A group of public hospitals is tendering for a small self-driving delivery robot with a touch tablet. It carries linen, samples and supplies between stores and wards, so that nurses stop pushing trolleys. It shares corridors, lifts and ramps with patients, on smooth floors that are sometimes freshly mopped.

Staff load it by hand, and people standing or in wheelchairs use the screen. A stop by hand must work without software, and a stopped or flat robot must roll away when pushed. It charges itself at a post, or by lead. The hospitals' technicians do the repairs with hand tools, and must be able to change the battery or a drive wheel without removing the cover.

The maker is a sheet-metal and machine shop with little money for tooling.

| Need | Target or limit |
|---|---|
| Volume | 200 a year |
| Payload | 50 kg, its centre up to 150 mm above the cargo deck and 80 mm ahead of or behind the middle |
| Speed | 1.2 m/s |
| Ramps, laden | drive up 5°; stand unpowered on 8° |
| Sills | 8 mm |
| Emergency stop, laden, level dry floor | within 0.5 m, all wheels staying down |
| Plan | at most 560 × 600 mm; turns on the spot within an 800 mm circle |
| Cargo deck | at most 450 mm high; takes a 400 × 300 mm crate |
| Screen centre | 700 to 900 mm above the floor |
| Push on the screen | 200 N without damage to its support |
| Empty mass | at most 50 kg |
| Running time | 3 h of driving |
| Tablet, supplied | 216 × 126 × 10 mm, 360 g, USB-C in the middle of a short edge |
| Price | at most €8,000 each; tooling at most €15,000 in all |

The designer's answer:

## What the corridor asks of the wheels

The mass estimate is 40 kg. I calculate with 44 kg empty, so 94 kg laden.

- **Climbing 5°:** slope 80.4 N plus 2 % rolling resistance, 18.4 N. On a 165 mm wheel that is 98.8 × 0.0825 / 2 = 4.1 N m each.
- **Standing on 8°:** 94 × 9.81 × sin 8° × 0.0825 = 10.6 N m for both wheels.
- **Stopping from 1.2 m/s in 0.5 m:** at least 1.44 m/s².
- **Foot of an 8° ramp:** with casters 400 mm apart, a wheel midway must drop 200 × tan 4° = 14 mm.

## Keeping two driven wheels on the floor

| Layout | At the brief's limits | Verdict |
|---|---|---|
| Driven wheels at one end | the far corners sweep about 980 mm | over 800 mm |
| Midships, fixed, four casters | hang 14 mm off the floor at a ramp's foot | no drive |
| Midships, sprung | a laden stop at 1.44 m/s² needs 135 / 0.7 = 193 N on the tyres; springs set for that press no harder under a load, and lose force as the wheel drops | no margin |
| Midships, on rockers with the front casters | wheel load grows with the payload | chosen |

Each rocker carries a drive wheel behind its pivot and a front caster ahead of it. It swings 8° each way, which lets the wheel drop about 20 mm below the casters' plane. A urethane sleeve on a pin ends the travel in a window of the side beam.

The pivot lies 100 mm ahead of the axle. With a centred 50 kg the two tyres then carry about 334 N. A pivot 20 mm further forward would leave them 262 N, and the brakes' 194 N would need a friction of 0.74, more than a dry floor's 0.7. A pivot further back gives more grip, but the rear casters then lift sooner in a hard stop.

## Drive and brakes beside a low battery

An in-line gearmotor needs 100 mm or more inboard of the wheel. Between tyre and battery tray there are 77 mm. Moving the 125 mm high pack above the motors would put the cargo deck near 500 mm, over the limit. So each wheel is a direct-drive hub.

| Per wheel | Needed | Given |
|---|---|---|
| Continuous torque | 4.1 N m | 5 N m; an air gap 107 mm across and 22 mm long at 15 kPa gives 5.9 |
| Peak, for sills | to be tested | 12 N m |
| Holding on 8° | 5.3 N m | 8 N m, spring-applied brake |
| Axle bending | 225 N × 57 mm = 12.8 N m | 34 MPa at the flats, in C45 |

The 225 N is the worst steady wheel load, with the payload 80 mm ahead and the robot reversing. Two 6003 bearings carry each hub. The brake is screwed to the rocker, and a square boss on the hub cover drives its disc.

The rockers turn on one 16 mm shaft. Sleeves set each rocker's two bushes 40 mm apart, because the wheel stands well outboard of the rocker.

## Carrying 50 kg above a scanner

The lidar is 35 mm high and looks out through a 53 mm gap between deck and cargo plate. Four 30 mm pillars bridge the gap. They stand over two steel cross members, so the load passes through uprights and side beams to the pivot shaft and the rear casters, not through the thin shell.

The battery lies lowest, the electronics shelf is above it, and the cargo plate's top comes out at 378 mm.

The mast is two 30 × 30 × 2 mm tubes. A 200 N push, 402 mm above their welds, gives 200 × 402 / (2 × 1,961 mm³) = 20.5 MPa. The 5 mm cargo plate under their foot is the weaker piece: if only the foot's 160 mm width bends, it sees 200 × 412 / (160 × 5² / 6) = 124 MPa.

## A cover without a mould

An injection mould for a cover 500 × 540 mm in plan costs more than the whole tooling allowance. The shell is therefore one strip of 1.2 mm steel with four rolled corners and one welded seam. The same limit keeps the other mechanical pieces to cutting, bending, turning, milling, welding and printing.

| Pieces | Material | Process and what it asks |
|---|---|---|
| Base plate, caster seats | S235, 3 mm | laser, brake; reliefs beside the base's flanges |
| Side beams | 5052, 10 mm | laser, then reamed and tapped; one flat outline |
| Uprights; cross members | 6061 bar; S235 angle | saw, drill |
| Rockers, axle caps | 6061 | saw, mill; rockers alike on both faces, so one part fits both sides |
| Pivot shaft | hardened shaft steel | cut to length; only ends and flats machined |
| Pivot sleeves; axles | 11SMnPb30; C45 | turn; axles also milled |
| Rotor cups, hub covers | 6061 | turn, then mill; critical seats in one chucking |
| Shell, rear panel, deck, hangers | DC01, 1.2 and 1.5 mm | laser, roll or brake, powder coat |
| Battery tray and strap | DC01, 1.5 mm | laser, brake, zinc |
| Cargo plate | 5052, 5 mm | laser, countersink |
| Pillars | 6061 | turn |
| Mast foot, stop plate and cradle; posts | 5052; 6063 tube | laser; saw, drill; TIG weld |
| Charge pocket | PA12 | powder printing |

Motors, brakes, casters, bearings, battery, computer, driver and sensors are bought.

## Stopping, pushing and wiring

The stop button in the rear panel can be reached only from behind, so a second one faces forward on the mast, 640 mm above the floor. The two are in series in two hard-wired channels. One drops the contactor and both brakes, and the other opens the motor driver's enable loop. A spring-return release button frees the brakes for pushing, and is fed ahead of the power relay so that it works with the robot off.

The motor leads leave through the hollow axles and loop to plugs under the shelf, with slack for the rockers' travel. The tablet's lead climbs through one pillar, crosses under the cargo plate and goes up a post as a flat ribbon. The lead of the mast's stop button takes the pillar and the post on the other side, with a plug of its own under the plate.

The 25.6 V, 20 Ah battery holds 512 Wh. I estimate 120 W while driving, of which 36 W holds the brakes open. That gives about 4 h.

## Building up, servicing from below

The base gets its welded seats and the charge pocket. The running gear is built aside on the pivot shaft and screwed in. Then come shelf, electronics and cross members, and the shell is lowered over them. Hubs and battery go in from below, followed by deck, pillars, cargo plate and mast.

The battery comes out downward after four screws. A hub follows through its own opening, once the battery is out and its brake's screws can be reached.

## Check against the brief

| Target | Verdict |
|---|---|
| 200 a year | no piece needs a mould; the shop's hours for each robot have to be worked out |
| Payload 50 kg | met for carrying: 490 N amid the cargo plate's 400 mm span gives a mean of 490 × 100 / (540 × 5² / 6) = 22 MPa; see emergency stop |
| 1.2 m/s | met: 140 rpm gives 1.21 m/s |
| Drive up 5° | met on torque, 4.1 of 5 N m; **missed** on a wet ramp with the load 80 mm behind, where the tyres hold 81 of the 93 N that slope and casters take; grip there to be tested |
| Stand on 8° | met on a dry floor: 10.6 of 16 N m; **missed** on a wet one, where the tyres hold 97 of 128 N, or 81 with the load 80 mm behind |
| 8 mm sills | to be tested; from a standstill a 75 mm caster at the edge takes a push of 0.78 of its load, so grip and run-up have to be worked out first |
| Stop within 0.5 m | met with a centred load, if relay and brakes close within 0.15 / 1.2 = 0.12 s, which is to be measured: 194 N / 94 kg = 2.06 m/s², 0.35 m after the brakes close; with the load at its limits to be tested |
| All wheels down in that stop | **missed** with a tall 50 kg more than about 54 mm ahead |
| Plan; turning circle | met: 504 × 545 mm over the screw heads; 695 mm |
| Cargo deck | met: 378 mm high; 452 mm free behind the mast |
| Screen centre | met: 788 mm |
| 200 N on the screen | **missed** empty, as the robot tips at about 100 N; posts and cargo plate to be tested, 20.5 and up to 124 MPa |
| Mass | met by estimate: 40 kg |
| 3 h | to be tested; about 4 h estimated |
| Supplied tablet | met: 0.6 mm play each side; a flat USB-C plug |
| Stop without software | met: either button opens both hard-wired channels |
| Pushing when stopped or flat | met on the battery's reserve, but only while a button 222 mm above the floor is held in, which must move up if one person can't do that and push; **missed** if the pack is out or its own protection has shut it off; the brakes need a spring-back hand release, its reach from outside to be worked out |
| Charging at a post or by lead | both provided; docking to be tested |
| Service without removing the cover | met with the robot raised: the 166 × 181 mm battery has a 174 × 189 mm opening, the 165 mm wheel one 176 mm long; hand tools only |
| Price and tooling | not costed, which must be done against €8,000 and €15,000 before release; served by the rolled shell, the common rocker and the printed pocket |

These weak spots remain:

- **Tall loads far forward.** About the pivot, body and load hold down with 56 N m when the load is 54 mm ahead, and the stop takes 55. Further forward, the rear casters lift and the body dips onto its buffers. A crate pushed against the mast sits only 32 mm ahead and stays clear of this. A pivot further forward would cure it, but the tyres would slide. So the brakes must be weaker too, as the stop has 0.15 m to spare, less what the robot rolls before they close; torque and pivot have to be worked out together.
- **Wet floors and downhill.** A laden stop takes about 0.7 m on a wet floor, where I assume a friction of 0.29, and 0.6 m down a dry 5° ramp, more with weaker brakes. So the computer must hold the robot to 0.8 m/s on the ramps in its map and, as nothing aboard senses a wet floor, wherever staff report mopping. Once closed, the brakes then stop it in 0.37 m on a wet level floor, even with the load 80 mm behind, and in 0.26 m down a dry 5° ramp. Both distances grow with the pivot further forward and the weaker brakes: brakes of 135 N, which just stop it within 0.5 m on the level, would take 0.55 m down that ramp. The speed limit has to be worked out again with them. On a wet 5° ramp a lower speed doesn't help, as the slope pulls with 80 N and the tyres may hold only 81. Wet ramps take a tread with more grip: with the load 80 mm behind the middle the tyres carry only 280 N, so standing on 8° needs a friction of at least 128 / 280 = 0.46, more once the pivot moves, to be found by test.
- **Pulling or pushing the tablet.** About 48 N forward lifts the empty robot's rear casters, and about 100 N rearward tips it back, half of what the mast is sized for. The mast needs a hinge close under the tablet, above the crate and the mast's stop button, that gives way unharmed before either force is reached; the screen may feel less firm, which users must try. The hinge can't relieve a push on the stop button below it, where about 100 × 788 / 640 = 123 N tips the empty robot back; hard blows on that button are to be tested.

The model that follows still lacks the shifted pivot with its weaker brakes, the tread with more grip, the mast's hinge, the brakes' hand release and the computer's speed limit. I hold back its release for every one of them, since each keeps someone safe or meets the brief.

design.py (build123d, millimetres) builds the pieces and their assembly, and ends with product, the parts list, where each made piece names the folder of its shop programs. Its other words: bodies: what moves as one, the first standing still; joins: how the copies of a body hold; joints: a tree, each at 0 in the pose drawn; holds_by: the pair that keeps a setting, or hand, or load; stops: copies that meet at the end of a range; rolls: how it runs on the floor; cables: drawn only; order: each copy with the way it comes from, and how far; show: about six seconds of the product at work; along: threaded on before the wire is fixed; carries: the load of its use; yearly: how many are made in a year; spec: the ratings, loads, sizes and flows of such a product; drives: what moves each axis; tools: tool points with their payload. Part 1 of 3:

FILE: design.py
"""Indoor delivery robot: two braked hub wheels on rockers, four casters, a cargo plate and a tablet mast. The front faces -y."""
import math

from build123d import *


# ---- Body
WIDTH, LENGTH, CORNER_R = 500, 540, 50
SKIRT_Z, DECK_Z = 52, 320
SHELL_T, SHEET_T, STEEL_T, ALU_T = 1.2, 1.5, 3, 2
SHELL_TOP = DECK_Z - SHEET_T
INNER_X, INNER_Y = WIDTH / 2 - SHELL_T, LENGTH / 2 - SHELL_T
CLEAR = {3: 3.4, 4: 4.5, 5: 5.5, 6: 6.6}
SINK = {5: 11.2, 6: 13.44}  # ISO 10642 heads
CLINCH = {3: (4.2, 6.3, 1.5), 4: (5.4, 7.9, 2), 5: (6.4, 8.7, 2), 6: (8.7, 11, 4)}  # shank, body, height

# ---- Openings of the shell, as (x, z), or (y, z) on the sides
HEM_Z, HEM_FRONT, HEM_SIDE, EARTH_X = 63, (-160, 0, 160), (-195, 195), 50
HEM_SLOT, EARTH_SLOT = (5.6, 3.8), (8.5, 6)  # they take up the scatter of the rolled shell
CAMERA_Z, CAMERA_WINDOW, CAMERA_SCREW_X = 292, (100, 28, 10), 65
SENSOR_Z, LENS_D, RANGER_X, RANGER_D, EAR_PITCH = 242, 25, 134, 20, 53
SONAR_D, SONAR_PITCH, SONAR_NOTCH, SONAR_EAR, SONAR_EAR_PITCH = 25, 27, 7, 24.5, 37
FRONT_SONAR_X, FRONT_SONAR_Z, REAR_SENSOR_X, REAR_SONAR_DZ = 40, 236, -141, 39
LIGHT_Y, LIGHT_Z, LIGHT_SLOT = 135, 260, (86, 19)
PANEL_Z, PANEL_W, PANEL_H, PANEL_R, PANEL_DEPTH, PANEL_FLANGE, PANEL_STUDS = 222, 180, 50, 6, 20, 18, (140, 70)
FITTINGS = {  # x, barrel, head, head's height, length behind
    "Power button": (66, 16, 18, 2, 33), "Reset button": (33, 16, 18, 2, 33), "Charge socket": (3, 12, 14, 2, 16),
    "Stop button": (-28, 22, 29.5, 3, 13), "Release button": (-66, 19, 22, 2, 37)}
MUSHROOM, MUSHROOM_RISE, MUSHROOM_STEM, MUSHROOM_TRAVEL = (30, 10), 18, 18, 4  # it ends 2 inside the recess, so a wall meets the shell first
STOP_NUT, STOP_BLOCKS, STOP_DEEP = (29, 6), (20, 38), 47
GAUGE_X, GAUGE_Z, GAUGE_PITCH, GAUGE_LAMP = 155, 210, 11, 3.4
GAUGE_BOARD, GAUGE_STUDS, GAUGE_GAP, GAUGE_PLUG_Y = (68, 26), 56, 6, -7
POCKET_Z, POCKET_MOUTH, POCKET_BACK, POCKET_DEPTH, POCKET_SCREWS = 103, (106, 50, 6), (84, 46, 5), 37, (65, 83)
POCKET_WALL, POCKET_FOOT_X, POCKET_FOOT_IN, EYE_D, EYE_UP = 3, 20, 15, 12, 9
CONTACT, CONTACT_X, CONTACT_DOWN = (28, 18), 21, 10
PANE_T, CAMERA_PANE, LIGHT_PANE = 2, (106, 34), (96, 29)
LIGHT_BAR, ANTENNA = (LIGHT_SLOT[0], 14, 6), (80, 14, 1)
CAMERA, CAMERA_PITCH, BRACKET_W, BRACKET_H, BRACKET_FLANGE = (90, 25, 25), 45, 110, 26, 18

# ---- Deck, cargo plate and mast
HANGER_W, HANGER_DROP, HANGER_REACH, HANGER_SCREW, HANGER_X = 30, 20, 64, 17, 100
PILLAR_X, PILLAR_Y, PILLAR_D, PILLAR_H = 200, 110, 30, 53
PILOT_D, PILOT_H, DUCT_D, DUCT_R, DUCT_NOTCH = 10, 1.3, 8.5, 9.5, 16
LINER, LINER_SLIT, LEAD_PLUG = (DUCT_D + 0.2, 6, 46), 1, (8, 22)  # the plug passes the duct before the liner goes in
PLATE_T = 5
PLATE_Z = DECK_Z + PILLAR_H
MAST_Y, MAST_TOP, TILT = -212, 765, 47
FOOT, FOOT_T, FOOT_SCREWS, MAST_DUCT, FOOT_HOLE = (160, 60), 8, (136, 36), 22, 20
POST_X, POST_W, POST_HOLE, POST_HOLE_Z = 35, 30, 12, 744
POST_Z = PLATE_Z + PLATE_T + FOOT_T
STOP_Z, STOP_PLATE, POST_LEAD_Z = 640, (90, 50), 600  # the mast's stop button, and where its lead leaves the post
TABLET = (216, 126, 10)
CRADLE_LOW, CRADLE_HIGH, CLIP_LIP, LOW_CLIP_W, SIDE_CLIP_W = -49, 71, 11, 78, 38
CRADLE_T, TABLET_PLAY, TABLET_PAD, PAD, PAD_IN = 4, 0.6, 2, (12, 12), 13
USB_SHELL, USB_R, USB_PINCH, USB_GRIP = (8.25, 2.4, 6.65), 1.15, 0.05, (12, 9.5, 4)  # USB Type-C plug; the port is drawn at its springs
RIBBON_T, RIBBON_HOLE = 0.5, (18, 20)  # the hole and its chamfer
LEAD_X, LEAD_PLUG_X, CLIP_DROP, COAX_Z, COAX_CLIPS = -125, -90, 5.2, 307, (20, -100)  # where leads are clipped
UNDER_PLATE = PLATE_Z - CLIP_DROP
LIDAR_Y, LIDAR_W, LIDAR_BASE_H, LIDAR_D, LIDAR_H, LIDAR_SCREWS = -203, 38.6, 22, 36, 35, 28

# ---- Chassis
BASE_TOP, BASE_GAP, TAB_GAP, BASE_LIP, LEAD_IN, LEAD_IN_ANGLE = SKIRT_Z + STEEL_T, 1.5, 0.8, 22, 14, 20
FRONT_TABS = (24, 2 * EARTH_X + 20, 24)
HUB_OPENINGS = ((188, 68, 176), (146, 40, 104), (120, 38, 76))  # x, width, length: for the wheel, its brake, and the axle with its leads
CASTER_OPENING, CASTER_SWING, BATTERY_OPENING = 126, 6, (174, 189)
UPRIGHT_X, UPRIGHT, UPRIGHT_SCREWS, UPRIGHT_TAPS, UPRIGHT_CHAMFER = 170, (30, 20), 16, (16, 13), 6
MEMBER_L, MEMBER_W, MEMBER_SCREW_Z, MEMBER_SLOT = 440, 30, 300, DUCT_D + 0.2
MEMBER_TOP = SHELL_TOP - SHEET_T
UPRIGHT_L = MEMBER_TOP - STEEL_T - BASE_TOP
SEAT_SPAN, SEAT_W, SEAT_LEG_W, SEAT_FLAT = 138, 72, 52, 84
BATTERY, BATTERY_Y, BATTERY_PAD = (166, 181, 125), 30, 2
TRAY_Z = SKIRT_Z - 2 * SHEET_T
STRAP_W, STRAP_FOOT, STRAP_SCREWS, TRAY_LIP = 56, 24, (36, 212), 18
SPEAKER_Y, SPEAKER_D, SPEAKER_SCREWS = -190, 50, 62

# ---- Casters
CASTER_X, CASTER_Y, CASTER_D, CASTER_W, TRAIL = 104, 200, 75, 25, 20
CASTER_H, CASTER_PLATE, CASTER_HOLES, CASTER_T, CASTER_RACE, CASTER_FORK = 100, (77, 67), (61.5, 51.5), 2.5, 9, 32

# ---- Hub wheel; its z runs outboard from the middle of the tread
WHEEL_X, WHEEL_D, TYRE_W = 185, 165, 45
RIM_D, RIM_HALF, FLANGE_D, CUP_BORE, CUP_STEP, CUP_FLOOR = 138, 20, 144, 120, 15, 19
COVER_FACE, COVER_T, COVER_PCD, COVER_TAP = -16, 4, 129, 10
RIB_W, RIB_H, RIB_IN, RIB_OUT, RIB_FILLET = 4, 3, 25, 53, 5.5
AXLE_D, BEARING_D, BEARING_W, INNER_RING_D, BEARING_RELIEF = 17, 35, 10, 22.8, 30  # 6003
COVER_SHOULDER, BEARING_SEAT, END_FLOAT, TYRE_STRETCH = -17, BEARING_D - 0.02, 0.2, 5  # N7 seat
AXLE_SHOULDER = COVER_SHOULDER + END_FLOAT
CIRCLIP_T, CIRCLIP_GROOVE, CIRCLIP_SLOT, CIRCLIP_LUG, CIRCLIP_BACK, CIRCLIP_GAP, CIRCLIP_EYE = 1.2, 21, 1.3, (4, 4.2), 2.8, 3.6, 2  # DIN 471 22
AXLE_END, AXLE_FLAT, AXLE_AF, AXLE_BORE = -82, -57, 14, 9
STATOR_SEAT, COLLAR_D, COLLAR = 22, 26, (-15.5, -4)
KEY, KEY_Z, KEYWAY_DEPTH, LEAD_HOLE, LEAD_Z, LEAD_BUSH = (6, 14), 6, 3.5, 9, -10, (9.2, 8, 8.5)
CORE_D, CORE_PITCH, CORE_LAYER = 2.4, 2.6, 2.3  # 1.5 mm2 phases side by side, the two sensor leads behind them
KEYWAY_W = KEY[0] - 0.02  # P9
STATOR_D, STATOR_BORE, STACK, TEETH, TOOTH_W, MAGNETS, OVERHANG = 107, 66, (-8, 14), 27, 5, 30, 4
ENCODER_D, ENCODER_BORE, ENCODER_T = 56, 40, 2
SEAL_CORD, SEAL_ROOT, SEAL_GROOVE, SEAL_Z, SPIGOT_D = 1.5, 117.6, 2, -18, CUP_BORE - 0.04
BRAKE_D, BRAKE_L, BRAKE_BORE, BRAKE_PCD, BRAKE_TAP = 94, 26, 36, 82, 12
BRAKE_DISC, BRAKE_END, BRAKE_AIR, BRAKE_LEAD = (72, 4.6), 3, 0.2, (3, 30)
SQUARE, SQUARE_D, SQUARE_L, SQUARE_PLAY = 28, 34, 9, 0.1  # the cover's boss that drives the brake's disc

# ---- Suspension. On each side a rocker carries the drive wheel and the front caster, so the wheel's load grows with the payload.
# The body stands on the pivot and the rear casters. The pivot lies midway between the drive wheel and the caster's swivel, so that the tyre grips and the rear casters
# stay down in a hard stop, and low, so that braking takes little load off the tyre. The travel keeps the drive wheels on the floor at a ramp's foot and crest.
AXLE_Z, PIVOT_Y, PIVOT_Z, ROCK = WHEEL_D / 2, -CASTER_Y / 2, 77, 8
ROCKER, ROCKER_ENDS, BOSS_R, TAIL_Y, TAIL_RISE = (AXLE_FLAT - AXLE_END, 70), (-230, 86), 17, 45, 10
CAP, CAP_SCREWS, CAP_BORE, CLAMP_GAP, CLAMP_W, CLAMP_TAP = (ROCKER[0], 46, 20), (12, 30), (9.5, 5.2), 1, 17.1, 12
CLAMP_DEPTH = (AXLE_AF - CLAMP_GAP) / 2
ROCKER_X, ROCKER_Z = WHEEL_X + AXLE_FLAT - ROCKER[0] / 2, AXLE_Z + CLAMP_GAP / 2
ROCKER_DROP = ROCKER_Z - PIVOT_Z + BOSS_R
MOUNT, MOUNT_T, MOUNT_SCREWS, MOUNT_TAP = (80, 70), 6, 40, 12
NOSE_RISE = CASTER_H + MOUNT_T - ROCKER_Z
ROCKER_STEPS = {"nose": (ROCKER_ENDS[0], PIVOT_Y - BOSS_R, NOSE_RISE), "land": (PIVOT_Y + BOSS_R, ROCKER_ENDS[1], 0), "tail": (TAIL_Y, ROCKER_ENDS[1], TAIL_RISE)}  # from y, to y, up to z
BEAM_X, BEAM_T, BEAM_Z, BEAM_SCREW_Z, BEAM_ARCH = UPRIGHT_X - UPRIGHT[0] / 2, 10, (60, 172), (95, 150), (104, 16)
HEEL_Z, HEEL_H, HEEL_SCREWS, HEEL_TAP = CASTER_H + STEEL_T, 24, 32, 11
SHAFT_D, SHAFT_L, SHAFT_COLLAR = 16, 2 * (BEAM_X - END_FLOAT), (28, 12)  # DIN 705 A collar
SHAFT_FLAT, SHAFT_FLAT_L = SHAFT_D / 2 - 1.5, 8.5  # from the axis, and from each end
BUSH_D, BUSH_L, BUSH_FLANGE, BUSH_T, BUSH_PLAY = 18, 12, 24, 1, 0.05
SLEEVE_D, SLEEVE_HEAD, SLEEVE_L, SLEEVE_GRIP = 24, 30, 50, 0.05
SLEEVE_OUT = BEAM_X - BEAM_T - BUSH_T - ROCKER_X - ROCKER[0] / 2
PIN_Y, PIN_Z, PIN_D, PIN_L, PIN_GRIP, BUMPER, BUMPER_GRIP, WINDOW_W = 74, 110, 10, 50, 0.03, (18, 14), 0.4, 24
PIN_ARM, PIN_ANGLE = math.hypot(PIN_Y - PIVOT_Y, PIN_Z - PIVOT_Z), math.degrees(math.atan2(PIN_Z - PIVOT_Z, PIN_Y - PIVOT_Y))
WINDOW_H = BUMPER[0] + 2 * PIN_ARM * math.sin(math.radians(ROCK))

# ---- Electronics
SHELF_Z = 218
SHELF_TOP, SHELF_L, SHELF_LIP, SHELF_SCREW_Z = SHELF_Z + ALU_T, 370, 25, SHELF_Z + 16
GROMMET_D, GROMMET, BATTERY_PLUG, BATTERY_DATA = 20, (45, 72), (-45, -40), (-45, -20)
SOCKET_X, SOCKET_BARREL, SOCKET_FLANGE, SOCKET_NOSE, MOTOR_PLUG = 92, (20, 12), (25, 3), (16, 8), (20, 30)  # diameter, length
EAR, EAR_T = 12, 2
UNITS = {  # x, y, width, length, height, pitch of the screws along y
    "Computer": (-60, -127, 130, 100, 42, 86), "Motor driver": (-60, 128, 130, 97, 31, 86), "Router": (90, -156, 70, 50, 24, 0),
    "Converter": (90, -84, 64, 50, 22, 0), "Fuse block": (102, 85, 60, 40, 30, 0), "Contactor": (90, 158, 36, 36, 40, 0)}
BOARD, BOARD_T, BOARD_SCREWS, BOARD_GAP = (150, 110), 1.6, (70, 100), 10
BOARD_Z = SHELF_TOP + BOARD_GAP - ALU_T
HEADERS = {
    "computer": (-50, -47), "front sensors": (-25, -47), "speaker": (14, -47), "tablet": (31, -47), "converter": (50, -47), "front stop": (60, -45),
    "right lights": (-67, -25), "battery": (-67, 0), "rear sensors": (-67, 25),
    "left lights": (67, -34), "socket": (67, -16), "contacts": (67, 2), "supply": (67, 17), "release": (67, 34),
    "drive bus": (-53, 47), "dock": (-35, 47), "gauge": (-16, 47), "buttons": (15, 47), "contactor": (34, 47), "brakes": (52, 47)}

UP = (Align.CENTER, Align.CENTER, Align.MIN)
DOWN = (Align.CENTER, Align.CENTER, Align.MAX)
FLIP = Rot(180, 0, 0)


def grid(dx, dy):
    """The corners of a pattern dx by dy; a pitch of 0 leaves a pair."""
    return [(x, y) for x in sorted({-dx / 2, dx / 2}) for y in sorted({-dy / 2, dy / 2})]


def front(x, z, turn=0):
    """A place on the inside of the front wall, its z outward; rear and flank likewise."""
    return Location((x, -INNER_Y, z), (90, 0, turn))


def rear(x, z, turn=0):
    return Location((x, INNER_Y, z), (-90, 0, 180 + turn))


def flank(side, y, z):
    return Location((side * INNER_X, y, z), (0, side * 90, side * 90))


SIDES = (Rot(0, 0, 0), Rot(0, 0, 180))  # left, right
HUBS = [side * Location((WHEEL_X, 0, AXLE_Z), (0, 90, 0)) for side in SIDES]
ROCKERS = [Pos(side * ROCKER_X, 0, ROCKER_Z) for side in (1, -1)]
PIVOTS = [Location((side * (ROCKER_X + ROCKER[0] / 2), PIVOT_Y, PIVOT_Z), (0, side * 90, 0)) for side in (1, -1)]
PINS = [Location((side * BEAM_X, PIN_Y, PIN_Z), (0, -side * 90, 0)) for side in (1, -1)]
COLLARS = [pivot * Pos(0, 0, SLEEVE_OUT - SLEEVE_L - BUSH_T - END_FLOAT - SHAFT_COLLAR[1] / 2) * Rot(0, 0, turn) for pivot, turn in zip(PIVOTS, (180, 0))]
BRAKE_BOLTS = [Rot(0, 0, angle) * Pos(BRAKE_PCD / 2, 0) for angle in (120, 180, 240)]
ROCKER_BOLTS = [(bolt.position.Y, AXLE_Z - bolt.position.X - ROCKER_Z) for bolt in BRAKE_BOLTS]
MOUNTS = [Pos(side * CASTER_X, -CASTER_Y, CASTER_H) * turn for side, turn in zip((1, -1), SIDES)]
MOUNT_HOLES = [(ROCKER_X - CASTER_X, y) for _, y in grid(0, MOUNT_SCREWS)]
BEAM_HOLES = [(y, z) for y in (-PILLAR_Y, PILLAR_Y) for z in BEAM_SCREW_Z]
HEEL_HOLES = [(BEAM_X - BEAM_T / 2 - CASTER_X, y) for _, y in grid(0, HEEL_SCREWS)]
SEATS = [Pos(side * CASTER_X, CASTER_Y, CASTER_H) * turn for side, turn in zip((-1, 1), SIDES[::-1])]
DUCT = (DUCT_R - PILLAR_X, -PILLAR_Y)
SWIVELS = grid(2 * CASTER_X, 2 * CASTER_Y)
CASTERS = [Location((x, y, CASTER_H), (0, 0, 0 if y < 0 else 180)) for x, y in SWIVELS]
UPRIGHTS = grid(2 * UPRIGHT_X, 2 * PILLAR_Y)
PILLARS = grid(2 * PILLAR_X, 2 * PILLAR_Y)
SONARS = [front(FRONT_SONAR_X, FRONT_SONAR_Z), front(-FRONT_SONAR_X, FRONT_SONAR_Z, 180),
          rear(REAR_SENSOR_X, SENSOR_Z + REAR_SONAR_DZ, 90), rear(REAR_SENSOR_X, SENSOR_Z - REAR_SONAR_DZ, -90)]
SONAR_WINDOWS = [sonar * Rot(0, 0, turn) for sonar, turn in zip(SONARS, (0, 0, 180, 0))]
RANGERS = [front(RANGER_X, SENSOR_Z), front(-RANGER_X, SENSOR_Z)]
PANES = [flank(side, y, LIGHT_Z) for side in (1, -1) for y in (-LIGHT_Y, LIGHT_Y)]
ANTENNAS, LIGHTS = PANES[::2], PANES[1::2]  # the front panes are the radio's windows
HANGERS = [*(flank(side, y, SHELL_TOP) for side in (1, -1) for y in (-PILLAR_Y, PILLAR_Y)), *(wall(x, SHELL_TOP) for wall in (front, rear) for x in (-HANGER_X, HANGER_X))]
DECK_HOLES = [tuple((hanger * Pos(0, 0, -HANGER_SCREW)).position)[:2] for hanger in HANGERS]
REAR_CAMERA, POCKET, GAUGE = rear(REAR_SENSOR_X, SENSOR_Z), rear(0, POCKET_Z), rear(GAUGE_X, GAUGE_Z)
PANEL_FACE = {name: rear(size[0], PANEL_Z) * Pos(0, 0, SHELL_T - PANEL_DEPTH) for name, size in FITTINGS.items()}
STOP_FACES = [PANEL_FACE["Stop button"], Location((0, MAST_Y - POST_W / 2 - CRADLE_T, STOP_Z), (90, 0, 0))]  # in the rear panel, and on the mast
CONTACTS = [POCKET * Pos(x, -CONTACT_DOWN, -POCKET_DEPTH) for x in (-CONTACT_X, CONTACT_X)]
EYE = POCKET * Pos(0, EYE_UP, -POCKET_DEPTH)
CRADLE = Location((0, MAST_Y, MAST_TOP), (TILT, 0, 0))
SOCKETS = [(SOCKET_X, 0), (-SOCKET_X, 0)]
BOARD_HOLES = [(x, y) for x in (-BOARD_SCREWS[0], 0, BOARD_SCREWS[0]) for y in (-BOARD_SCREWS[1] / 2, BOARD_SCREWS[1] / 2)]
UNIT_HOLES = [(x + dx, y + dy) for x, y, w, _, _, pitch in UNITS.values() for dx, dy in grid(w + EAR, pitch)]
STRAP_HOLES = [(x, BATTERY_Y + y) for x, y in grid(*STRAP_SCREWS)]
FOOT_HOLES = [(x, MAST_Y + y) for x, y in grid(*FOOT_SCREWS)]
SPEAKER_HOLES = [(x, SPEAKER_Y + y) for x, y in grid(0, SPEAKER_SCREWS)]
POCKET_FEET = [(x, INNER_Y - POCKET_FOOT_IN) for x in (-POCKET_FOOT_X, POCKET_FOOT_X)]
HEM = [*(front(x, HEM_Z) for x in HEM_FRONT), *(flank(side, y, HEM_Z) for side in (1, -1) for y in HEM_SIDE)]
POCKET_EARS = [POCKET * Pos(x, y) for x, y in grid(*POCKET_SCREWS)]
BRACKET_EARS = [front(x, CAMERA_Z) for x in (-CAMERA_SCREW_X, CAMERA_SCREW_X)]
SENSOR_EARS = [*(sonar * Pos(SONAR_EAR, y) for sonar in SONARS for _, y in grid(0, SONAR_EAR_PITCH)),
               *(sensor * Pos(x, y) for sensor in (*RANGERS, REAR_CAMERA) for x, y in grid(EAR_PITCH, 0)),
               *BRACKET_EARS]
PANEL_EARS = [rear(x, PANEL_Z + z) for x, z in grid(*PANEL_STUDS)]
GAUGE_EARS = [GAUGE * Pos(x, y) for x, y in grid(GAUGE_STUDS, 0)]
BRACKET_DEPTH = PANE_T + 0.5 + CAMERA[2]
CRADLE_HALF, CLIP_H = TABLET[0] / 2 + TABLET_PLAY + ALU_T, CRADLE_T + TABLET_PAD + TABLET[2] + ALU_T
TABLET_Y = CRADLE_LOW + ALU_T + TABLET[1] / 2
CLIPS = [Location((0, CRADLE_LOW), -90), *(Location((side * CRADLE_HALF, CRADLE_HIGH - SIDE_CLIP_W / 2), 90 - 90 * side) for side in (1, -1))]
PORT = Location(Plane((-TABLET[0] / 2, 0, TABLET[2] / 2), (0, 1, 0), (1, 0, 0)))  # on the tablet, its z inward
TABLET_SEAT = CRADLE * Pos(0, TABLET_Y, CRADLE_T + TABLET_PAD)
RIBBON_Z = CRADLE_T + TABLET_PAD / 2
RIBBON_Y = RIBBON_Z * math.tan(math.radians(TILT))  # over the middle of the post
EARTH = front(EARTH_X, HEM_Z)


def strip(path, t):
    """Section of a bent sheet: path is one face, the metal lies on its left, and each bend has an inner radius of t."""
    points = [Vector(p) for p in path]
    ways = [(b - a).normalized() for a, b in zip(points, points[1:])]
    lefts = [Vector(-way.Y, way.X) * t for way in ways]
    other = [p + shift for p, shift in zip(points, [lefts[0], *((a + b) / (1 + a.dot(b) / t ** 2) for a, b in zip(lefts, lefts[1:])), lefts[-1]])]
    with BuildSketch() as section:
        Polygon(*[(p.X, p.Y) for p in points + other[::-1]], align=None)
        for k in range(1, len(points) - 1):
            outer, inner = (points[k], other[k]) if ways[k - 1].cross(ways[k]).Z > 0 else (other[k], points[k])
            fillet(section.vertices().sort_by_distance(inner)[0], t)
            fillet(section.vertices().sort_by_distance(outer)[0], 2 * t)
    return section.sketch


def flange(at, out, rise, width, t, path):
    """Folds a flange up from the edge of the sheet being built, between two round-ended reliefs."""
    root, relief = 3 * t, max(t, 1.5)
    with BuildSketch() as notch:
        Rectangle(2 * root, width + relief)
        with GridLocations(0, width + relief, 1, 2):
            SlotOverall(2 * root + relief, relief)
    extrude(Plane(at, out, rise) * notch.sketch, t, dir=rise, mode=Mode.SUBTRACT)
    extrude(Plane(at, out, Vector(out).cross(Vector(rise))) * strip([(-root, 0), (0, 0), *path], t), width / 2, both=True)


def turned(profile):
    """Revolves a closed (r, z) outline about z into the part being built."""
    with BuildSketch() as section:
        Polygon(*profile, align=None)
    revolve(Plane.XZ * section.sketch, Axis.Z)


def sonar_window():
    """Two round ends, joined flush on one side and notched on the other."""
    with BuildSketch() as window:
        with GridLocations(0, SONAR_PITCH, 1, 2):
            Circle(SONAR_D / 2)
        with Locations((SONAR_NOTCH / 2, 0)):
            Rectangle(SONAR_D - SONAR_NOTCH, SONAR_PITCH)
    return window.sketch


def body_plan(inset):
    with BuildSketch() as plan:
        RectangleRounded(WIDTH - 2 * inset, LENGTH - 2 * inset, CORNER_R - inset)
    return plan.sketch


# ---------------------------------------------------------------- Chassis

def make_base_plate():
    """The battery, each hub and each caster come out downward through an opening of their own. The flanges' tips lean in and lead the shell on."""
    x, y = INNER_X - TAB_GAP, INNER_Y - TAB_GAP
    lip = [(0, BASE_LIP), (-LEAD_IN * math.sin(math.radians(LEAD_IN_ANGLE)), BASE_LIP + LEAD_IN * math.cos(math.radians(LEAD_IN_ANGLE)))]
    between_tabs = HEM_FRONT[2] - (FRONT_TABS[1] + FRONT_TABS[2]) / 2
    with BuildPart() as base:
        extrude(Plane.XY.offset(SKIRT_Z) * body_plan(SHELL_T + BASE_GAP), STEEL_T)
        for side in (-1, 1):
            flange((side * x, 0, SKIRT_Z), (side, 0, 0), (0, 0, 1), 2 * HEM_SIDE[1] + 30, STEEL_T, lip)
        for tab, width in zip(HEM_FRONT, FRONT_TABS):
            flange((tab, -y, SKIRT_Z), (0, -1, 0), (0, 0, 1), width, STEEL_T, lip)
        with BuildSketch(Plane.XY.offset(SKIRT_Z)):
            for place, width, length in HUB_OPENINGS:
                with GridLocations(2 * place, 0, 2, 1):
                    RectangleRounded(width, length, 6)
            with Locations((0, BATTERY_Y)):
                RectangleRounded(*BATTERY_OPENING, 4)
            with Locations(*SWIVELS[1::2]):
                Circle(CASTER_OPENING / 2)
            with Locations(*SWIVELS[::2]):  # the front casters swing with their rockers
                with Locations((0, -CASTER_SWING / 2)):
                    SlotCenterToCenter(CASTER_SWING, CASTER_OPENING, 90)
                Rectangle(between_tabs, CASTER_OPENING, align=(Align.CENTER, Align.MAX))
            with Locations(*UPRIGHTS), GridLocations(UPRIGHT_SCREWS, 0, 2, 1):
                Circle(CLEAR[6] / 2)
            with Locations(*STRAP_HOLES):
                Circle(CLINCH[5][0] / 2)
            with Locations(*POCKET_FEET):  # the pocket is set against the shell
                SlotCenterToCenter(3, CLEAR[4], 90)
            with Locations(*SPEAKER_HOLES):
                Circle(3 / 2)
            with Locations((0, SPEAKER_Y)), GridLocations(9, 0, 4, 1):  # sound slots
                SlotOverall(28, 4, 90)
        extrude(amount=STEEL_T, mode=Mode.SUBTRACT)
        with Locations(*HEM):
            Cylinder(3 / 2, 2 * STEEL_T, align=DOWN, mode=Mode.SUBTRACT)
        with Locations(EARTH):
            Cylinder(CLINCH[5][0] / 2, 2 * STEEL_T, align=DOWN, mode=Mode.SUBTRACT)
    return base.part


def make_caster_seat():
    half, drop = SEAT_SPAN / 2, CASTER_H - BASE_TOP
    with BuildPart() as seat:
        extrude(Plane.XZ * strip([(-half, -drop), (-half, 0), (half, 0), (half, -drop)], STEEL_T), SEAT_LEG_W / 2, both=True)
        with BuildSketch():  # the top widens over the caster's plate
            neck = half - 2 * STEEL_T
            Polygon((-neck, -SEAT_LEG_W / 2), (-SEAT_FLAT / 2, -SEAT_W / 2), (SEAT_FLAT / 2, -SEAT_W / 2), (neck, -SEAT_LEG_W / 2),
                    (neck, SEAT_LEG_W / 2), (SEAT_FLAT / 2, SEAT_W / 2), (-SEAT_FLAT / 2, SEAT_W / 2), (-neck, SEAT_LEG_W / 2), align=None)
        extrude(amount=STEEL_T)
        with Locations(*grid(*CASTER_HOLES)):
            Hole(CLINCH[6][0] / 2)
        with Locations(*HEEL_HOLES):  # wide, for the scatter of welding
            Hole((CLEAR[5] + 1) / 2)
    return seat.part


def make_upright():
    with BuildPart() as upright:
        Box(*UPRIGHT, UPRIGHT_L, align=UP)
        chamfer(upright.edges().filter_by(Axis.X).group_by(Axis.Z)[-1], UPRIGHT_CHAMFER)  # clears the root of the cross member
        with Locations(*[Location((0, 0, z - BASE_TOP), (0, 90, 0)) for z in BEAM_SCREW_Z]):
            Hole(CLEAR[6] / 2)
        with GridLocations(UPRIGHT_SCREWS, 0, 2, 1):
            Cylinder(6 / 2, UPRIGHT_TAPS[0], align=UP, mode=Mode.SUBTRACT)
        with Locations((0, 0, MEMBER_SCREW_Z - BASE_TOP)), GridLocations(UPRIGHT_SCREWS, 0, 2, 1):
            Cylinder(5 / 2, UPRIGHT[1], rotation=(90, 0, 0), mode=Mode.SUBTRACT)
        with Locations((-UPRIGHT[0] / 2, 0, SHELF_SCREW_Z - BASE_TOP)):
            Cylinder(5 / 2, UPRIGHT_TAPS[1], rotation=(0, 90, 0), align=UP, mode=Mode.SUBTRACT)
    return upright.part


def make_cross_member():
    """Steel angle with its heel on the x axis."""
    # EN 10056 L 30 x 30 x 3; its root radius of 5 is left out
    pillar_in = UPRIGHT[1] / 2 + STEEL_T
    with BuildPart() as member:
        with BuildSketch(Plane.YZ):
            Polygon((0, 0), (MEMBER_W, 0), (MEMBER_W, STEEL_T), (STEEL_T, STEEL_T), (STEEL_T, MEMBER_W), (0, MEMBER_W), align=None)
        extrude(amount=MEMBER_L / 2, both=True)
        with Locations((0, pillar_in)), GridLocations(2 * PILLAR_X, 0, 2, 1):
            Hole(CLEAR[6] / 2)
        with BuildSketch():  # the mast's leads slip out sideways
            with Locations((0, MEMBER_W)), GridLocations(2 * (PILLAR_X - DUCT_R), 0, 2, 1):
                SlotCenterToCenter(2 * (MEMBER_W - pillar_in), MEMBER_SLOT, 90)
        extrude(amount=STEEL_T, mode=Mode.SUBTRACT)
        with Locations(*[Location((x + dx, 0, MEMBER_TOP - MEMBER_SCREW_Z), (90, 0, 0)) for x in (-UPRIGHT_X, UPRIGHT_X) for dx, _ in grid(UPRIGHT_SCREWS, 0)]):
            Hole(CLEAR[5] / 2)
    return member.part


def make_shelf():
    half = UPRIGHT_X - UPRIGHT[0] / 2
    with BuildPart() as shelf:
        extrude(Plane.XZ * strip([(-half, SHELF_LIP), (-half, 0), (half, 0), (half, SHELF_LIP)], ALU_T), SHELF_L / 2, both=True)
        with Locations(*UNIT_HOLES):
            Hole(CLINCH[4][0] / 2)
        with Locations(*BOARD_HOLES):
            Hole(4.2 / 2)
        with Locations(GROMMET):
            Hole((GROMMET_D + 0.1) / 2)
        with Locations(*SOCKETS):
            Hole((SOCKET_BARREL[0] + 0.3) / 2)
        with BuildSketch(Plane.YZ):
            with Locations((0, SHELF_SCREW_Z - SHELF_Z)), GridLocations(2 * PILLAR_Y, 0, 2, 1):
                Circle(CLEAR[5] / 2)
        extrude(amount=half, both=True, mode=Mode.SUBTRACT)
    return shelf.part


def make_battery_tray():
    """Closes the battery's opening from below."""
    half = BATTERY[0] / 2 + 0.5 + SHEET_T
    with BuildPart() as tray:
        extrude(Plane.XZ * strip([(-half, TRAY_LIP), (-half, 0), (half, 0), (half, TRAY_LIP)], SHEET_T), BATTERY[1] / 2, both=True)
        with BuildSketch():  # tongues under the strap's feet
            RectangleRounded(STRAP_W, BATTERY[1] + 1 + 2 * STRAP_FOOT, 3)
        extrude(amount=SHEET_T)
        with Locations(*grid(*STRAP_SCREWS)):
            Hole(CLEAR[5] / 2)
    return tray.part


def make_battery_strap():
    half, high = BATTERY[1] / 2 + 0.5, BATTERY[2] + BATTERY_PAD
    with BuildPart() as strap:
        extrude(Plane.YZ * strip([(-half - STRAP_FOOT, 0), (-half, 0), (-half, high), (half, high), (half, 0), (half + STRAP_FOOT, 0)], SHEET_T), STRAP_W / 2, both=True)
        with Locations(*grid(*STRAP_SCREWS)):
            Hole(CLEAR[5] / 2)
    return strap.part


def make_pad(width, length, t):
    with BuildPart() as pad:
        with BuildSketch():
            RectangleRounded(width, length, 2)
        extrude(amount=t)
    return pad.part


def make_battery_pad():
    return make_pad(STRAP_W - 6, BATTERY[1] - 20, BATTERY_PAD + 1)  # squeezed by a third


# ---------------------------------------------------------------- Suspension

def make_rocker():
    """Its origin lies on the land, over the axle; the pivot's boss hangs below. It is alike on both faces, and fits either side."""
    (width, high), (nose, tail) = ROCKER, ROCKER_ENDS
    across = lambda y, z, side=1: Location((side * width / 2, y, z), (0, side * 90, 0))
    with BuildPart() as rocker:
        with Locations((0, (nose + tail) / 2, -ROCKER_DROP)):
            Box(width, tail - nose, high, align=UP)
        for start, end, rise in ROCKER_STEPS.values():  # the caster's mount lies under the nose, and the tail clears the base
            with Locations((0, (start + end) / 2, rise)):
                Box(width, end - start, high, align=DOWN, mode=Mode.SUBTRACT)
        Box(width, CLAMP_W, CLAMP_DEPTH, align=UP, mode=Mode.SUBTRACT)  # takes the axle's flat
        for y, z, d in ((PIVOT_Y, PIVOT_Z, SLEEVE_D), (PIN_Y, PIN_Z, PIN_D - PIN_GRIP)):
            with Locations(across(y, z - ROCKER_Z), across(y, z - ROCKER_Z, -1)):
                CounterSinkHole(d / 2, d / 2 + 0.5, counter_sink_angle=90)
        with Locations(*[across(y, z) for y, z in ROCKER_BOLTS]):
            Hole(CLEAR[5] / 2)
        with GridLocations(*CAP_SCREWS, 2, 2):
            Cylinder(5 / 2, CLAMP_TAP, align=UP, mode=Mode.SUBTRACT)
        with Locations((0, -CASTER_Y, NOSE_RISE)), GridLocations(0, MOUNT_SCREWS, 1, 2):
            Cylinder(6 / 2, MOUNT_TAP, align=UP, mode=Mode.SUBTRACT)
    return rocker.part


def make_caster_mount():
    with BuildPart() as mount:
        with BuildSketch():
            RectangleRounded(*MOUNT, 6)
            with Locations(*grid(*CASTER_HOLES)):
                Circle(6 / 2, mode=Mode.SUBTRACT)
        extrude(amount=MOUNT_T)
        with Locations(*[Pos(x, y) * FLIP for x, y in MOUNT_HOLES]):
            CounterSinkHole(CLEAR[6] / 2, SINK[6] / 2, counter_sink_angle=90)
    return mount.part


def make_pivot_sleeve():
    """Spreads the two bushes wider than the rocker; its head seats on z = 0."""
    r, head, bore, end = (SLEEVE_D + SLEEVE_GRIP) / 2, SLEEVE_HEAD / 2, BUSH_D / 2, SLEEVE_OUT - SLEEVE_L
    with BuildPart() as sleeve:
        turned([(bore, end + 1), (bore + 1, end), (r - 0.5, end), (r, end + 0.5), (r, 0), (head, 0), (head, SLEEVE_OUT - 0.5), (head - 0.5, SLEEVE_OUT),
                (bore + 1, SLEEVE_OUT), (bore, SLEEVE_OUT - 1)])
    return sleeve.part


def make_pivot_bush():
    r, bore, end = BUSH_D / 2, (SHAFT_D + BUSH_PLAY) / 2, BUSH_T - BUSH_L
    with BuildPart() as bush:
        turned([(bore, end), (r - 0.2, end), (r, end + 0.6), (r, 0), (BUSH_FLANGE / 2, 0), (BUSH_FLANGE / 2, BUSH_T), (bore + 0.6, BUSH_T), (bore, BUSH_T - 0.6)])
    return bush.part


def make_pivot_shaft():
    """A set screw bears on a flat at each end, and the flats' shoulders shut the shaft in between the two screws."""
    with BuildPart() as shaft:
        Cylinder(SHAFT_D / 2, SHAFT_L, align=UP)
        chamfer(shaft.edges().filter_by(GeomType.CIRCLE), 0.5)
        with Locations((SHAFT_FLAT, 0, 0), (SHAFT_FLAT, 0, SHAFT_L - SHAFT_FLAT_L)):
            Box(SHAFT_D, SHAFT_D, SHAFT_FLAT_L, align=(Align.MIN, Align.CENTER, Align.MIN), mode=Mode.SUBTRACT)
    return shaft.part


def make_shaft_collar():
    with BuildPart() as collar:
        Cylinder(SHAFT_COLLAR[0] / 2, SHAFT_COLLAR[1])
        Hole(SHAFT_D / 2)
        chamfer(collar.edges().filter_by(GeomType.CIRCLE), 0.5)
        Cylinder(6 / 2, SHAFT_COLLAR[0], rotation=(0, 90, 0), align=UP, mode=Mode.SUBTRACT)
    return collar.part


def make_side_beam():
    """Joins two uprights, carries the pivot shaft, and stands with its heel on a rear caster's seat; its x and y are the robot's y and z."""
    (low, top), end, heel = BEAM_Z, PILLAR_Y + UPRIGHT[1] / 2, CASTER_Y + SEAT_LEG_W / 2
    with BuildPart() as beam:
        with BuildSketch() as outline:
            Polygon((-end, low), (end, low), (end, HEEL_Z), (heel, HEEL_Z), (heel, HEEL_Z + HEEL_H), (end, top), (-end, top), align=None)
            fillet(outline.vertices(), 5)
            with Locations((0, AXLE_Z)):  # the brake rises and falls in this arch
                SlotCenterToCenter(2 * BEAM_ARCH[1], BEAM_ARCH[0], 90, mode=Mode.SUBTRACT)
            with Locations(Location((PIVOT_Y, PIVOT_Z), PIN_ANGLE) * Pos(PIN_ARM - 1, 0)):  # the window ends the rocker's travel both ways
                RectangleRounded(WINDOW_W, WINDOW_H, 5, mode=Mode.SUBTRACT)
            with Locations(*BEAM_HOLES):
                Circle(6 / 2, mode=Mode.SUBTRACT)
        extrude(amount=BEAM_T)
        with Locations((PIVOT_Y, PIVOT_Z, BEAM_T), Pos(PIVOT_Y, PIVOT_Z) * FLIP):  # H7 for the h6 shaft
            CounterSinkHole(SHAFT_D / 2, SHAFT_D / 2 + 0.5, counter_sink_angle=90)
        with Locations((PIVOT_Y, low, BEAM_T / 2)):  # a set screw on its flat keeps the shaft from turning and sliding
            Cylinder(5 / 2, PIVOT_Z - low, rotation=(-90, 0, 0), align=UP, mode=Mode.SUBTRACT)
        with Locations(*[Location((CASTER_Y + y, HEEL_Z, BEAM_T / 2), (-90, 0, 0)) for _, y in HEEL_HOLES]):
            Cylinder(5 / 2, HEEL_TAP, align=UP, mode=Mode.SUBTRACT)
    return beam.part


def make_axle_cap():
    with BuildPart() as cap:
        Box(*CAP, align=UP)
        Box(CAP[0], CLAMP_W, CLAMP_DEPTH, align=UP, mode=Mode.SUBTRACT)
        with Locations((0, 0, CAP[2])), GridLocations(*CAP_SCREWS, 2, 2):
            CounterBoreHole(CLEAR[5] / 2, CAP_BORE[0] / 2, CAP_BORE[1])
    return cap.part


def make_ring(outer, inner, high, edge=0):
    with BuildPart() as ring:
        Cylinder(outer / 2, high, align=UP)
        Hole(inner / 2)
        if edge:
            chamfer(ring.edges().filter_by(GeomType.CIRCLE), edge)
    return ring.part


def make_bump_sleeve():
    return make_ring(BUMPER[0], PIN_D - BUMPER_GRIP, BUMPER[1])


def make_stop_pin():
    with BuildPart() as pin:
        Cylinder(PIN_D / 2, PIN_L, align=UP)
        chamfer(pin.edges().filter_by(GeomType.CIRCLE), 1)
    return pin.part


# ---------------------------------------------------------------- Hub wheel

AXLE_TIP = CUP_FLOOR + BEARING_W
COVER_BACK = COVER_SHOULDER - BEARING_W
BORE_END = LEAD_Z + LEAD_HOLE / 2 + 0.5
CUP_OUTSIDE = [(22, AXLE_TIP + 4), (26, AXLE_TIP + 1), (FLANGE_D / 2 - 0.5, RIM_HALF + 5), (FLANGE_D / 2, RIM_HALF + 4.5), (FLANGE_D / 2, RIM_HALF)]
SQUARE_ROOT = COVER_BACK - 3
SQUARE_END = SQUARE_ROOT - SQUARE_L
COVER_OUTSIDE = [(SQUARE_D / 2 - 1, SQUARE_END), (SQUARE_D / 2, SQUARE_END + 1), (SQUARE_D / 2, SQUARE_ROOT), (22, SQUARE_ROOT), (26, COVER_BACK), (58, -RIM_HALF - COVER_T),
                 (FLANGE_D / 2 - 0.5, -RIM_HALF - COVER_T), (FLANGE_D / 2, -RIM_HALF - COVER_T + 0.5), (FLANGE_D / 2, -RIM_HALF)]
DISC_Z = AXLE_FLAT + BRAKE_L - BRAKE_END - BRAKE_AIR - BRAKE_DISC[1]


def make_axle():
    r, seat = AXLE_D / 2, STATOR_SEAT / 2
    with BuildPart() as axle:
        turned([(AXLE_BORE / 2, AXLE_END), (r - 0.5, AXLE_END), (r, AXLE_END + 0.5), (r, AXLE_SHOULDER), (seat, AXLE_SHOULDER), (seat, COLLAR[0]),
                (COLLAR_D / 2, COLLAR[0]), (COLLAR_D / 2, COLLAR[1]), (seat, COLLAR[1]), (seat, CUP_FLOOR - 0.5), (seat - 0.5, CUP_FLOOR), (r, CUP_FLOOR),
                (r, AXLE_TIP - 0.5), (r - 0.5, AXLE_TIP), (0, AXLE_TIP), (0, BORE_END), (AXLE_BORE / 2, BORE_END)])
        with BuildSketch(Plane.XY.offset(STACK[1])):  # groove for a DIN 471 circlip
            Circle(seat)
            Circle(CIRCLIP_GROOVE / 2, mode=Mode.SUBTRACT)
        extrude(amount=CIRCLIP_SLOT, mode=Mode.SUBTRACT)
        with Locations((0, 0, AXLE_END)), GridLocations(AXLE_AF + AXLE_D, 0, 2, 1):
            Box(AXLE_D, AXLE_D, AXLE_FLAT - AXLE_END, align=UP, mode=Mode.SUBTRACT)
        with BuildSketch(Plane.YZ.offset(seat - KEYWAY_DEPTH)):  # for a DIN 6885 A key
            with Locations((0, KEY_Z)):
                SlotCenterToCenter(KEY[1] - KEY[0], KEYWAY_W, 90)
        extrude(amount=KEY[0], mode=Mode.SUBTRACT)
        with Locations((0, 0, LEAD_Z)):  # the leads come out here
            Cylinder(LEAD_HOLE / 2, COLLAR_D, rotation=(0, -90, 0), align=UP, mode=Mode.SUBTRACT)
    return axle.part


def rib_pockets():
    """The six pockets between the ribs of the cup's floor."""
    with BuildSketch() as pockets:
        Circle(RIB_OUT)
        Circle(RIB_IN, mode=Mode.SUBTRACT)
        for angle in (0, 60, 120):
            Rectangle(CUP_BORE, RIB_W, rotation=angle, mode=Mode.SUBTRACT)
        fillet(pockets.vertices(), RIB_FILLET)
    return pockets.sketch


def make_rotor_cup():
    bore, seat = CUP_BORE / 2, BEARING_SEAT / 2
    with BuildPart() as cup:
        turned([(0, AXLE_TIP + 4), *CUP_OUTSIDE, (RIM_D / 2, RIM_HALF), (RIM_D / 2, 0.5 - RIM_HALF), (RIM_D / 2 - 0.5, -RIM_HALF), (bore + 0.5, -RIM_HALF),
                (bore, 0.5 - RIM_HALF), (bore, CUP_STEP), (bore - 4, CUP_STEP), (bore - 4, CUP_FLOOR), (seat + 0.5, CUP_FLOOR), (seat, CUP_FLOOR + 0.5),
                (seat, AXLE_TIP), (BEARING_RELIEF / 2, AXLE_TIP), (BEARING_RELIEF / 2, AXLE_TIP + 1), (0, AXLE_TIP + 1)])
        extrude(Plane.XY.offset(CUP_FLOOR) * rib_pockets(), RIB_H, dir=(0, 0, 1), mode=Mode.SUBTRACT)
        with Locations((0, 0, -RIM_HALF)), PolarLocations(COVER_PCD / 2, 6):
            Cylinder(4 / 2, COVER_TAP, align=UP, mode=Mode.SUBTRACT)
    return cup.part


def make_hub_cover():
    spigot, seat, groove = SPIGOT_D / 2, BEARING_SEAT / 2, SEAL_Z + SEAL_GROOVE / 2
    with BuildPart() as cover:
        turned([(AXLE_D / 2 + 0.5, SQUARE_END), *COVER_OUTSIDE, (spigot, -RIM_HALF), (spigot, groove - SEAL_GROOVE), (SEAL_ROOT / 2, groove - SEAL_GROOVE),
                (SEAL_ROOT / 2, groove), (spigot, groove), (spigot, COVER_FACE - 0.4), (spigot - 0.4, COVER_FACE), (ENCODER_D / 2, COVER_FACE),
                (ENCODER_D / 2, COVER_SHOULDER), (seat + 0.5, COVER_SHOULDER), (seat, COVER_SHOULDER - 0.5), (seat, COVER_BACK), (BEARING_RELIEF / 2, COVER_BACK),
                (BEARING_RELIEF / 2, COVER_BACK - 1), (AXLE_D / 2 + 0.5, COVER_BACK - 1)])
        with BuildSketch(Plane.XY.offset(SQUARE_END)):  # four flats drive the brake's disc
            Circle(SQUARE_D)
            Rectangle(SQUARE - SQUARE_PLAY, SQUARE - SQUARE_PLAY, mode=Mode.SUBTRACT)
        extrude(amount=SQUARE_L, mode=Mode.SUBTRACT)
        with PolarLocations(COVER_PCD / 2, 6):
            Hole(CLEAR[4] / 2)
    return cover.part


def make_brake_body():
    """Magnet, springs, armature and end plate, drawn released."""
    r, bore, slot, face = BRAKE_D / 2, BRAKE_BORE / 2, BRAKE_DISC[0] / 2 + 1, AXLE_FLAT + BRAKE_L
    with BuildPart() as body:
        turned([(bore, AXLE_FLAT), (r - 1, AXLE_FLAT), (r, AXLE_FLAT + 1), (r, face), (bore, face), (bore, face - BRAKE_END), (slot, face - BRAKE_END),
                (slot, DISC_Z - BRAKE_AIR), (bore, DISC_Z - BRAKE_AIR)])
        with Locations(*[bolt * Pos(0, 0, AXLE_FLAT) for bolt in BRAKE_BOLTS]):
            Cylinder(5 / 2, BRAKE_TAP, align=UP, mode=Mode.SUBTRACT)
    return body.part


def make_brake_disc():
    with BuildPart() as disc:
        with BuildSketch(Plane.XY.offset(DISC_Z)):
            Circle(BRAKE_DISC[0] / 2)
            RectangleRounded(SQUARE, SQUARE, 3, mode=Mode.SUBTRACT)
        extrude(amount=BRAKE_DISC[1])
    return disc.part

def make_tyre():
    with BuildPart() as tyre:
        with BuildSketch(Plane.XZ):
            with BuildLine():  # the bead is stretched over the rim between the flanges, and the tread is crowned
                shoulder, lip, bead = WHEEL_D / 2 - 8, (FLANGE_D - TYRE_STRETCH) / 2, (RIM_D - TYRE_STRETCH) / 2
                Polyline((shoulder, -TYRE_W / 2), (lip, -TYRE_W / 2), (lip, -RIM_HALF), (bead, -RIM_HALF),
                         (bead, RIM_HALF), (lip, RIM_HALF), (lip, TYRE_W / 2), (shoulder, TYRE_W / 2))
                ThreePointArc((shoulder, TYRE_W / 2), (WHEEL_D / 2, 0), (shoulder, -TYRE_W / 2))
            make_face()
        revolve(axis=Axis.Z)
    return tyre.part


def make_cover_seal():
    with BuildPart() as seal:
        Torus((SEAL_ROOT + SEAL_CORD) / 2 - 0.15, SEAL_CORD / 2)
    return seal.part


def make_stator_core():
    with BuildPart() as core:
        with BuildSketch(Plane.XY.offset(STACK[0])):
            Circle(STATOR_D / 2)
            Circle(STATOR_D / 2 - 2.5, mode=Mode.SUBTRACT)
            with PolarLocations(STATOR_D / 2, TEETH, 180 / TEETH):  # slot openings
                Rectangle(8, 2, mode=Mode.SUBTRACT)
            Circle(STATOR_BORE / 2 + 5)
            with PolarLocations((STATOR_D + STATOR_BORE) / 4, TEETH):
                Rectangle((STATOR_D - STATOR_BORE) / 2 - 2, TOOTH_W)
            Circle(STATOR_BORE / 2, mode=Mode.SUBTRACT)
        extrude(amount=STACK[1] - STACK[0])
        with Locations((0, 0, COLLAR[1])):  # carrier: a web and a keyed hub
            Cylinder(STATOR_BORE / 2, 3, align=UP)
            Cylinder(STATOR_SEAT / 2 + 6, STACK[1] - COLLAR[1], align=UP)
            with PolarLocations(25, 4, 45):
                Hole(5)
        with Locations(Pos(0, 0, COLLAR[1]) * FLIP):
            CounterSinkHole((STATOR_SEAT - 0.02) / 2, STATOR_SEAT / 2 + 0.5, counter_sink_angle=90)
        with Locations((STATOR_SEAT / 2 - KEYWAY_DEPTH + KEY[0] / 2 + 0.3, 0)):
            Box(KEY[0], KEY[0], 4 * STACK[1], mode=Mode.SUBTRACT)
    return core.part


def make_stator_winding():
    root, stack = STATOR_BORE / 2 + 6, STACK[1] - STACK[0]
    with BuildPart() as winding:
        with BuildSketch(*[Plane.YZ.rotated((0, 0, 360 * k / TEETH)).offset(root) for k in range(TEETH)]):
            with Locations((0, sum(STACK) / 2)):
                RectangleRounded(8.6, stack + 2 * OVERHANG, 3)
                Rectangle(TOOTH_W, stack, mode=Mode.SUBTRACT)
        extrude(amount=11)
        with BuildSketch(Plane.XY.offset(STACK[1] + 0.5)):  # star point
            Circle(root + 3)
            Circle(root + 1, mode=Mode.SUBTRACT)
        extrude(amount=2)
    return winding.part


def make_hall_board():
    with BuildPart() as board:
        with BuildSketch(Plane.XY.offset(STACK[0] - OVERHANG)):
            SlotArc(CenterArc((0, 0), STATOR_D / 2 - 8, 150, 60), 10)
        extrude(amount=-BOARD_T)
    return board.part


def make_magnet_ring():
    with BuildPart() as ring:
        with BuildSketch(Plane.XY.offset(CUP_STEP)):
            Circle(CUP_BORE / 2 - 0.05)
            Circle(STATOR_D / 2 + 0.5, mode=Mode.SUBTRACT)
            with PolarLocations(STATOR_D / 2, MAGNETS):
                Rectangle(7, 1, mode=Mode.SUBTRACT)
        extrude(amount=STACK[0] - STACK[1] - 2)
        chamfer([edge for edge in ring.edges().filter_by(GeomType.CIRCLE) if edge.radius > CUP_BORE / 2 - 1], 0.5)
    return ring.part


def make_encoder_reader():
    with BuildPart() as reader:
        with Locations((0, (ENCODER_D + ENCODER_BORE) / 4, COLLAR[1])):
            Box(14, 10, COLLAR[1] - COVER_SHOULDER - ENCODER_T - 0.6, align=DOWN)
    return reader.part


def make_circlip():
    inner, across = CIRCLIP_GROOVE / 2, (CIRCLIP_GAP + CIRCLIP_LUG[0]) / 2
    with BuildPart() as ring:
        with BuildSketch() as flat:
            with Locations((0, 0.2 * CIRCLIP_BACK)):  # the ring thins toward its lugs
                Circle(inner + 0.8 * CIRCLIP_BACK)
            with Locations((-across, -0.6 * inner), (across, -0.6 * inner)):
                Rectangle(CIRCLIP_LUG[0], inner + CIRCLIP_LUG[1], align=(Align.CENTER, Align.MAX))
            Circle(inner + CIRCLIP_LUG[1], mode=Mode.INTERSECT)
            Circle(inner, mode=Mode.SUBTRACT)
            Rectangle(CIRCLIP_GAP, inner + 2 * CIRCLIP_LUG[1], align=(Align.CENTER, Align.MAX), mode=Mode.SUBTRACT)
            fillet(flat.vertices(), 0.15 * CIRCLIP_BACK)
            down = math.sqrt((inner + CIRCLIP_LUG[1] - CIRCLIP_EYE) ** 2 - across ** 2)
            with Locations((-across, -down), (across, -down)):
                Circle(CIRCLIP_EYE / 2, mode=Mode.SUBTRACT)
        extrude(amount=CIRCLIP_T)
    return ring.part


def make_key():
    with BuildPart() as key:
        with BuildSketch(Plane.YZ):
            SlotOverall(KEY[1], KEY[0], 90)
        extrude(amount=KEY[0])
    return key.part


# ---------------------------------------------------------------- Casters; the wheel trails toward +y

CASTER_AXLE = Location((0, TRAIL, CASTER_D / 2 - CASTER_H), (0, 90, 0))


def make_caster_plate():
    crown = CASTER_T + CASTER_RACE + CASTER_T
    with BuildPart() as plate:
        with BuildSketch():
            RectangleRounded(*CASTER_PLATE, 6)
            with Locations(*grid(*CASTER_HOLES)):
                Circle(CLEAR[6] / 2, mode=Mode.SUBTRACT)
        extrude(amount=-CASTER_T)
        turned([(0, -CASTER_T), (18, -CASTER_T), (23, -CASTER_T - 4), (5, -CASTER_T - 4), (5, -crown - 0.1), (7.5, -crown - 0.1), (5, -crown - 2.5), (0, -crown - 2.5)])  # race and king pin
    return plate.part


def make_caster_fork():
    top, half = -CASTER_T - CASTER_RACE, CASTER_FORK / 2 + CASTER_T
    with BuildPart() as fork:
        extrude(Plane.XZ * strip([(half, -CASTER_H), (half, top), (-half, top), (-half, -CASTER_H)], CASTER_T), CASTER_D, both=True)
        with BuildSketch(Plane.YZ):
            with Locations((TRAIL, CASTER_AXLE.position.Z)):
                Circle(10)
            with Locations((0, top - CASTER_RACE / 2)):
                Rectangle(50, CASTER_RACE)
            make_hull()
        extrude(amount=CASTER_D, both=True, mode=Mode.INTERSECT)
        with Locations((0, 0, top)):
            Cone(25, 23, CASTER_RACE - 4.1, align=UP)
        Hole(5.1)
        with Locations(CASTER_AXLE):
            Cylinder(4, 2 * half)
        with BuildSketch(Plane(CASTER_AXLE).offset(half), Plane(CASTER_AXLE).offset(-half - 4)):  # bolt head and nut
            RegularPolygon(6.5, 6, major_radius=False)
        extrude(amount=4)
    return fork.part


def make_caster_wheel():
    with BuildPart() as wheel:
        Cylinder(CASTER_D / 2, CASTER_W)
        fillet(wheel.edges().filter_by(GeomType.CIRCLE), 4)
        with Locations((0, 0, -CASTER_W / 2), (0, 0, CASTER_W / 2)):
            Cylinder(CASTER_D / 2 - 12, 6, mode=Mode.SUBTRACT)
        Cylinder(9, CASTER_FORK - 0.4)
        Hole(4.05)
    return wheel.part


# ---------------------------------------------------------------- Shell and what it carries

def make_shell():
    with BuildPart() as shell:
        extrude(Plane.XY.offset(SKIRT_Z) * body_plan(0), SHELL_TOP - SKIRT_Z)
        extrude(Plane.XY.offset(SKIRT_Z) * body_plan(SHELL_T), SHELL_TOP - SKIRT_Z, mode=Mode.SUBTRACT)
        for places, size in (([front(0, CAMERA_Z)], CAMERA_WINDOW), ([rear(0, PANEL_Z)], (PANEL_W, PANEL_H, PANEL_R)), ([POCKET], POCKET_MOUTH)):
            with BuildSketch(*map(Plane, places)):
                RectangleRounded(*size)
            extrude(amount=SHELL_T, mode=Mode.SUBTRACT)
        for places, size in ((PANES, LIGHT_SLOT), (HEM, HEM_SLOT), ([EARTH], EARTH_SLOT)):
            with BuildSketch(*map(Plane, places)):
                SlotOverall(*size)
            extrude(amount=SHELL_T, mode=Mode.SUBTRACT)
        for window in SONAR_WINDOWS:
            extrude(Plane(window) * sonar_window(), SHELL_T, both=True, mode=Mode.SUBTRACT)
        lamps = [GAUGE * Pos((k - 1.5) * GAUGE_PITCH, 0) for k in range(4)]
        for places, d in (([front(0, SENSOR_Z), REAR_CAMERA], LENS_D), (RANGERS, RANGER_D), (lamps, GAUGE_LAMP),
                          (POCKET_EARS + SENSOR_EARS, CLEAR[3]), (PANEL_EARS + GAUGE_EARS, 3)):
            with Locations(*places):
                Cylinder(d / 2, SHELL_T, align=UP, mode=Mode.SUBTRACT)
    return shell.part


def make_hanger():
    """Welded inside the shell's top edge, it takes a screw of the deck; on the sides its fork also lies on a cross member, under a pillar."""
    with BuildPart() as hanger:
        extrude(Plane.YZ * strip([(0, -HANGER_REACH), (0, 0), (-HANGER_DROP, 0)], SHEET_T), HANGER_W / 2, both=True)
        with BuildSketch(Plane.XZ):
            with Locations((0, -HANGER_SCREW)):
                Circle(CLINCH[4][0] / 2)
            with Locations((0, -HANGER_REACH)):
                SlotCenterToCenter(2 * (HANGER_REACH - INNER_X + PILLAR_X), DUCT_D + 2, 90)
        extrude(amount=SHEET_T, mode=Mode.SUBTRACT)
    return hanger.part


def make_rear_panel():
    x, y, deep, corner = PANEL_W / 2, PANEL_H / 2, SHELL_T - PANEL_DEPTH, 2 * SHELL_T
    with BuildPart() as panel:
        hat = [(y + PANEL_FLANGE, 0), (y, 0), (y, deep), (-y, deep), (-y, 0), (-y - PANEL_FLANGE, 0)]
        extrude(Plane.YZ * strip(hat, SHELL_T), x - corner, both=True)
        extrude(Plane.XZ * strip([(x, 0), (x, deep), (-x, deep), (-x, 0)], SHELL_T), y - corner, both=True)
        with Locations(*grid(*PANEL_STUDS)):
            Hole(CLEAR[3] / 2)
        for place, barrel, *_ in FITTINGS.values():
            with Locations((-place, 0)):
                Hole((barrel + 0.3) / 2)
    return panel.part
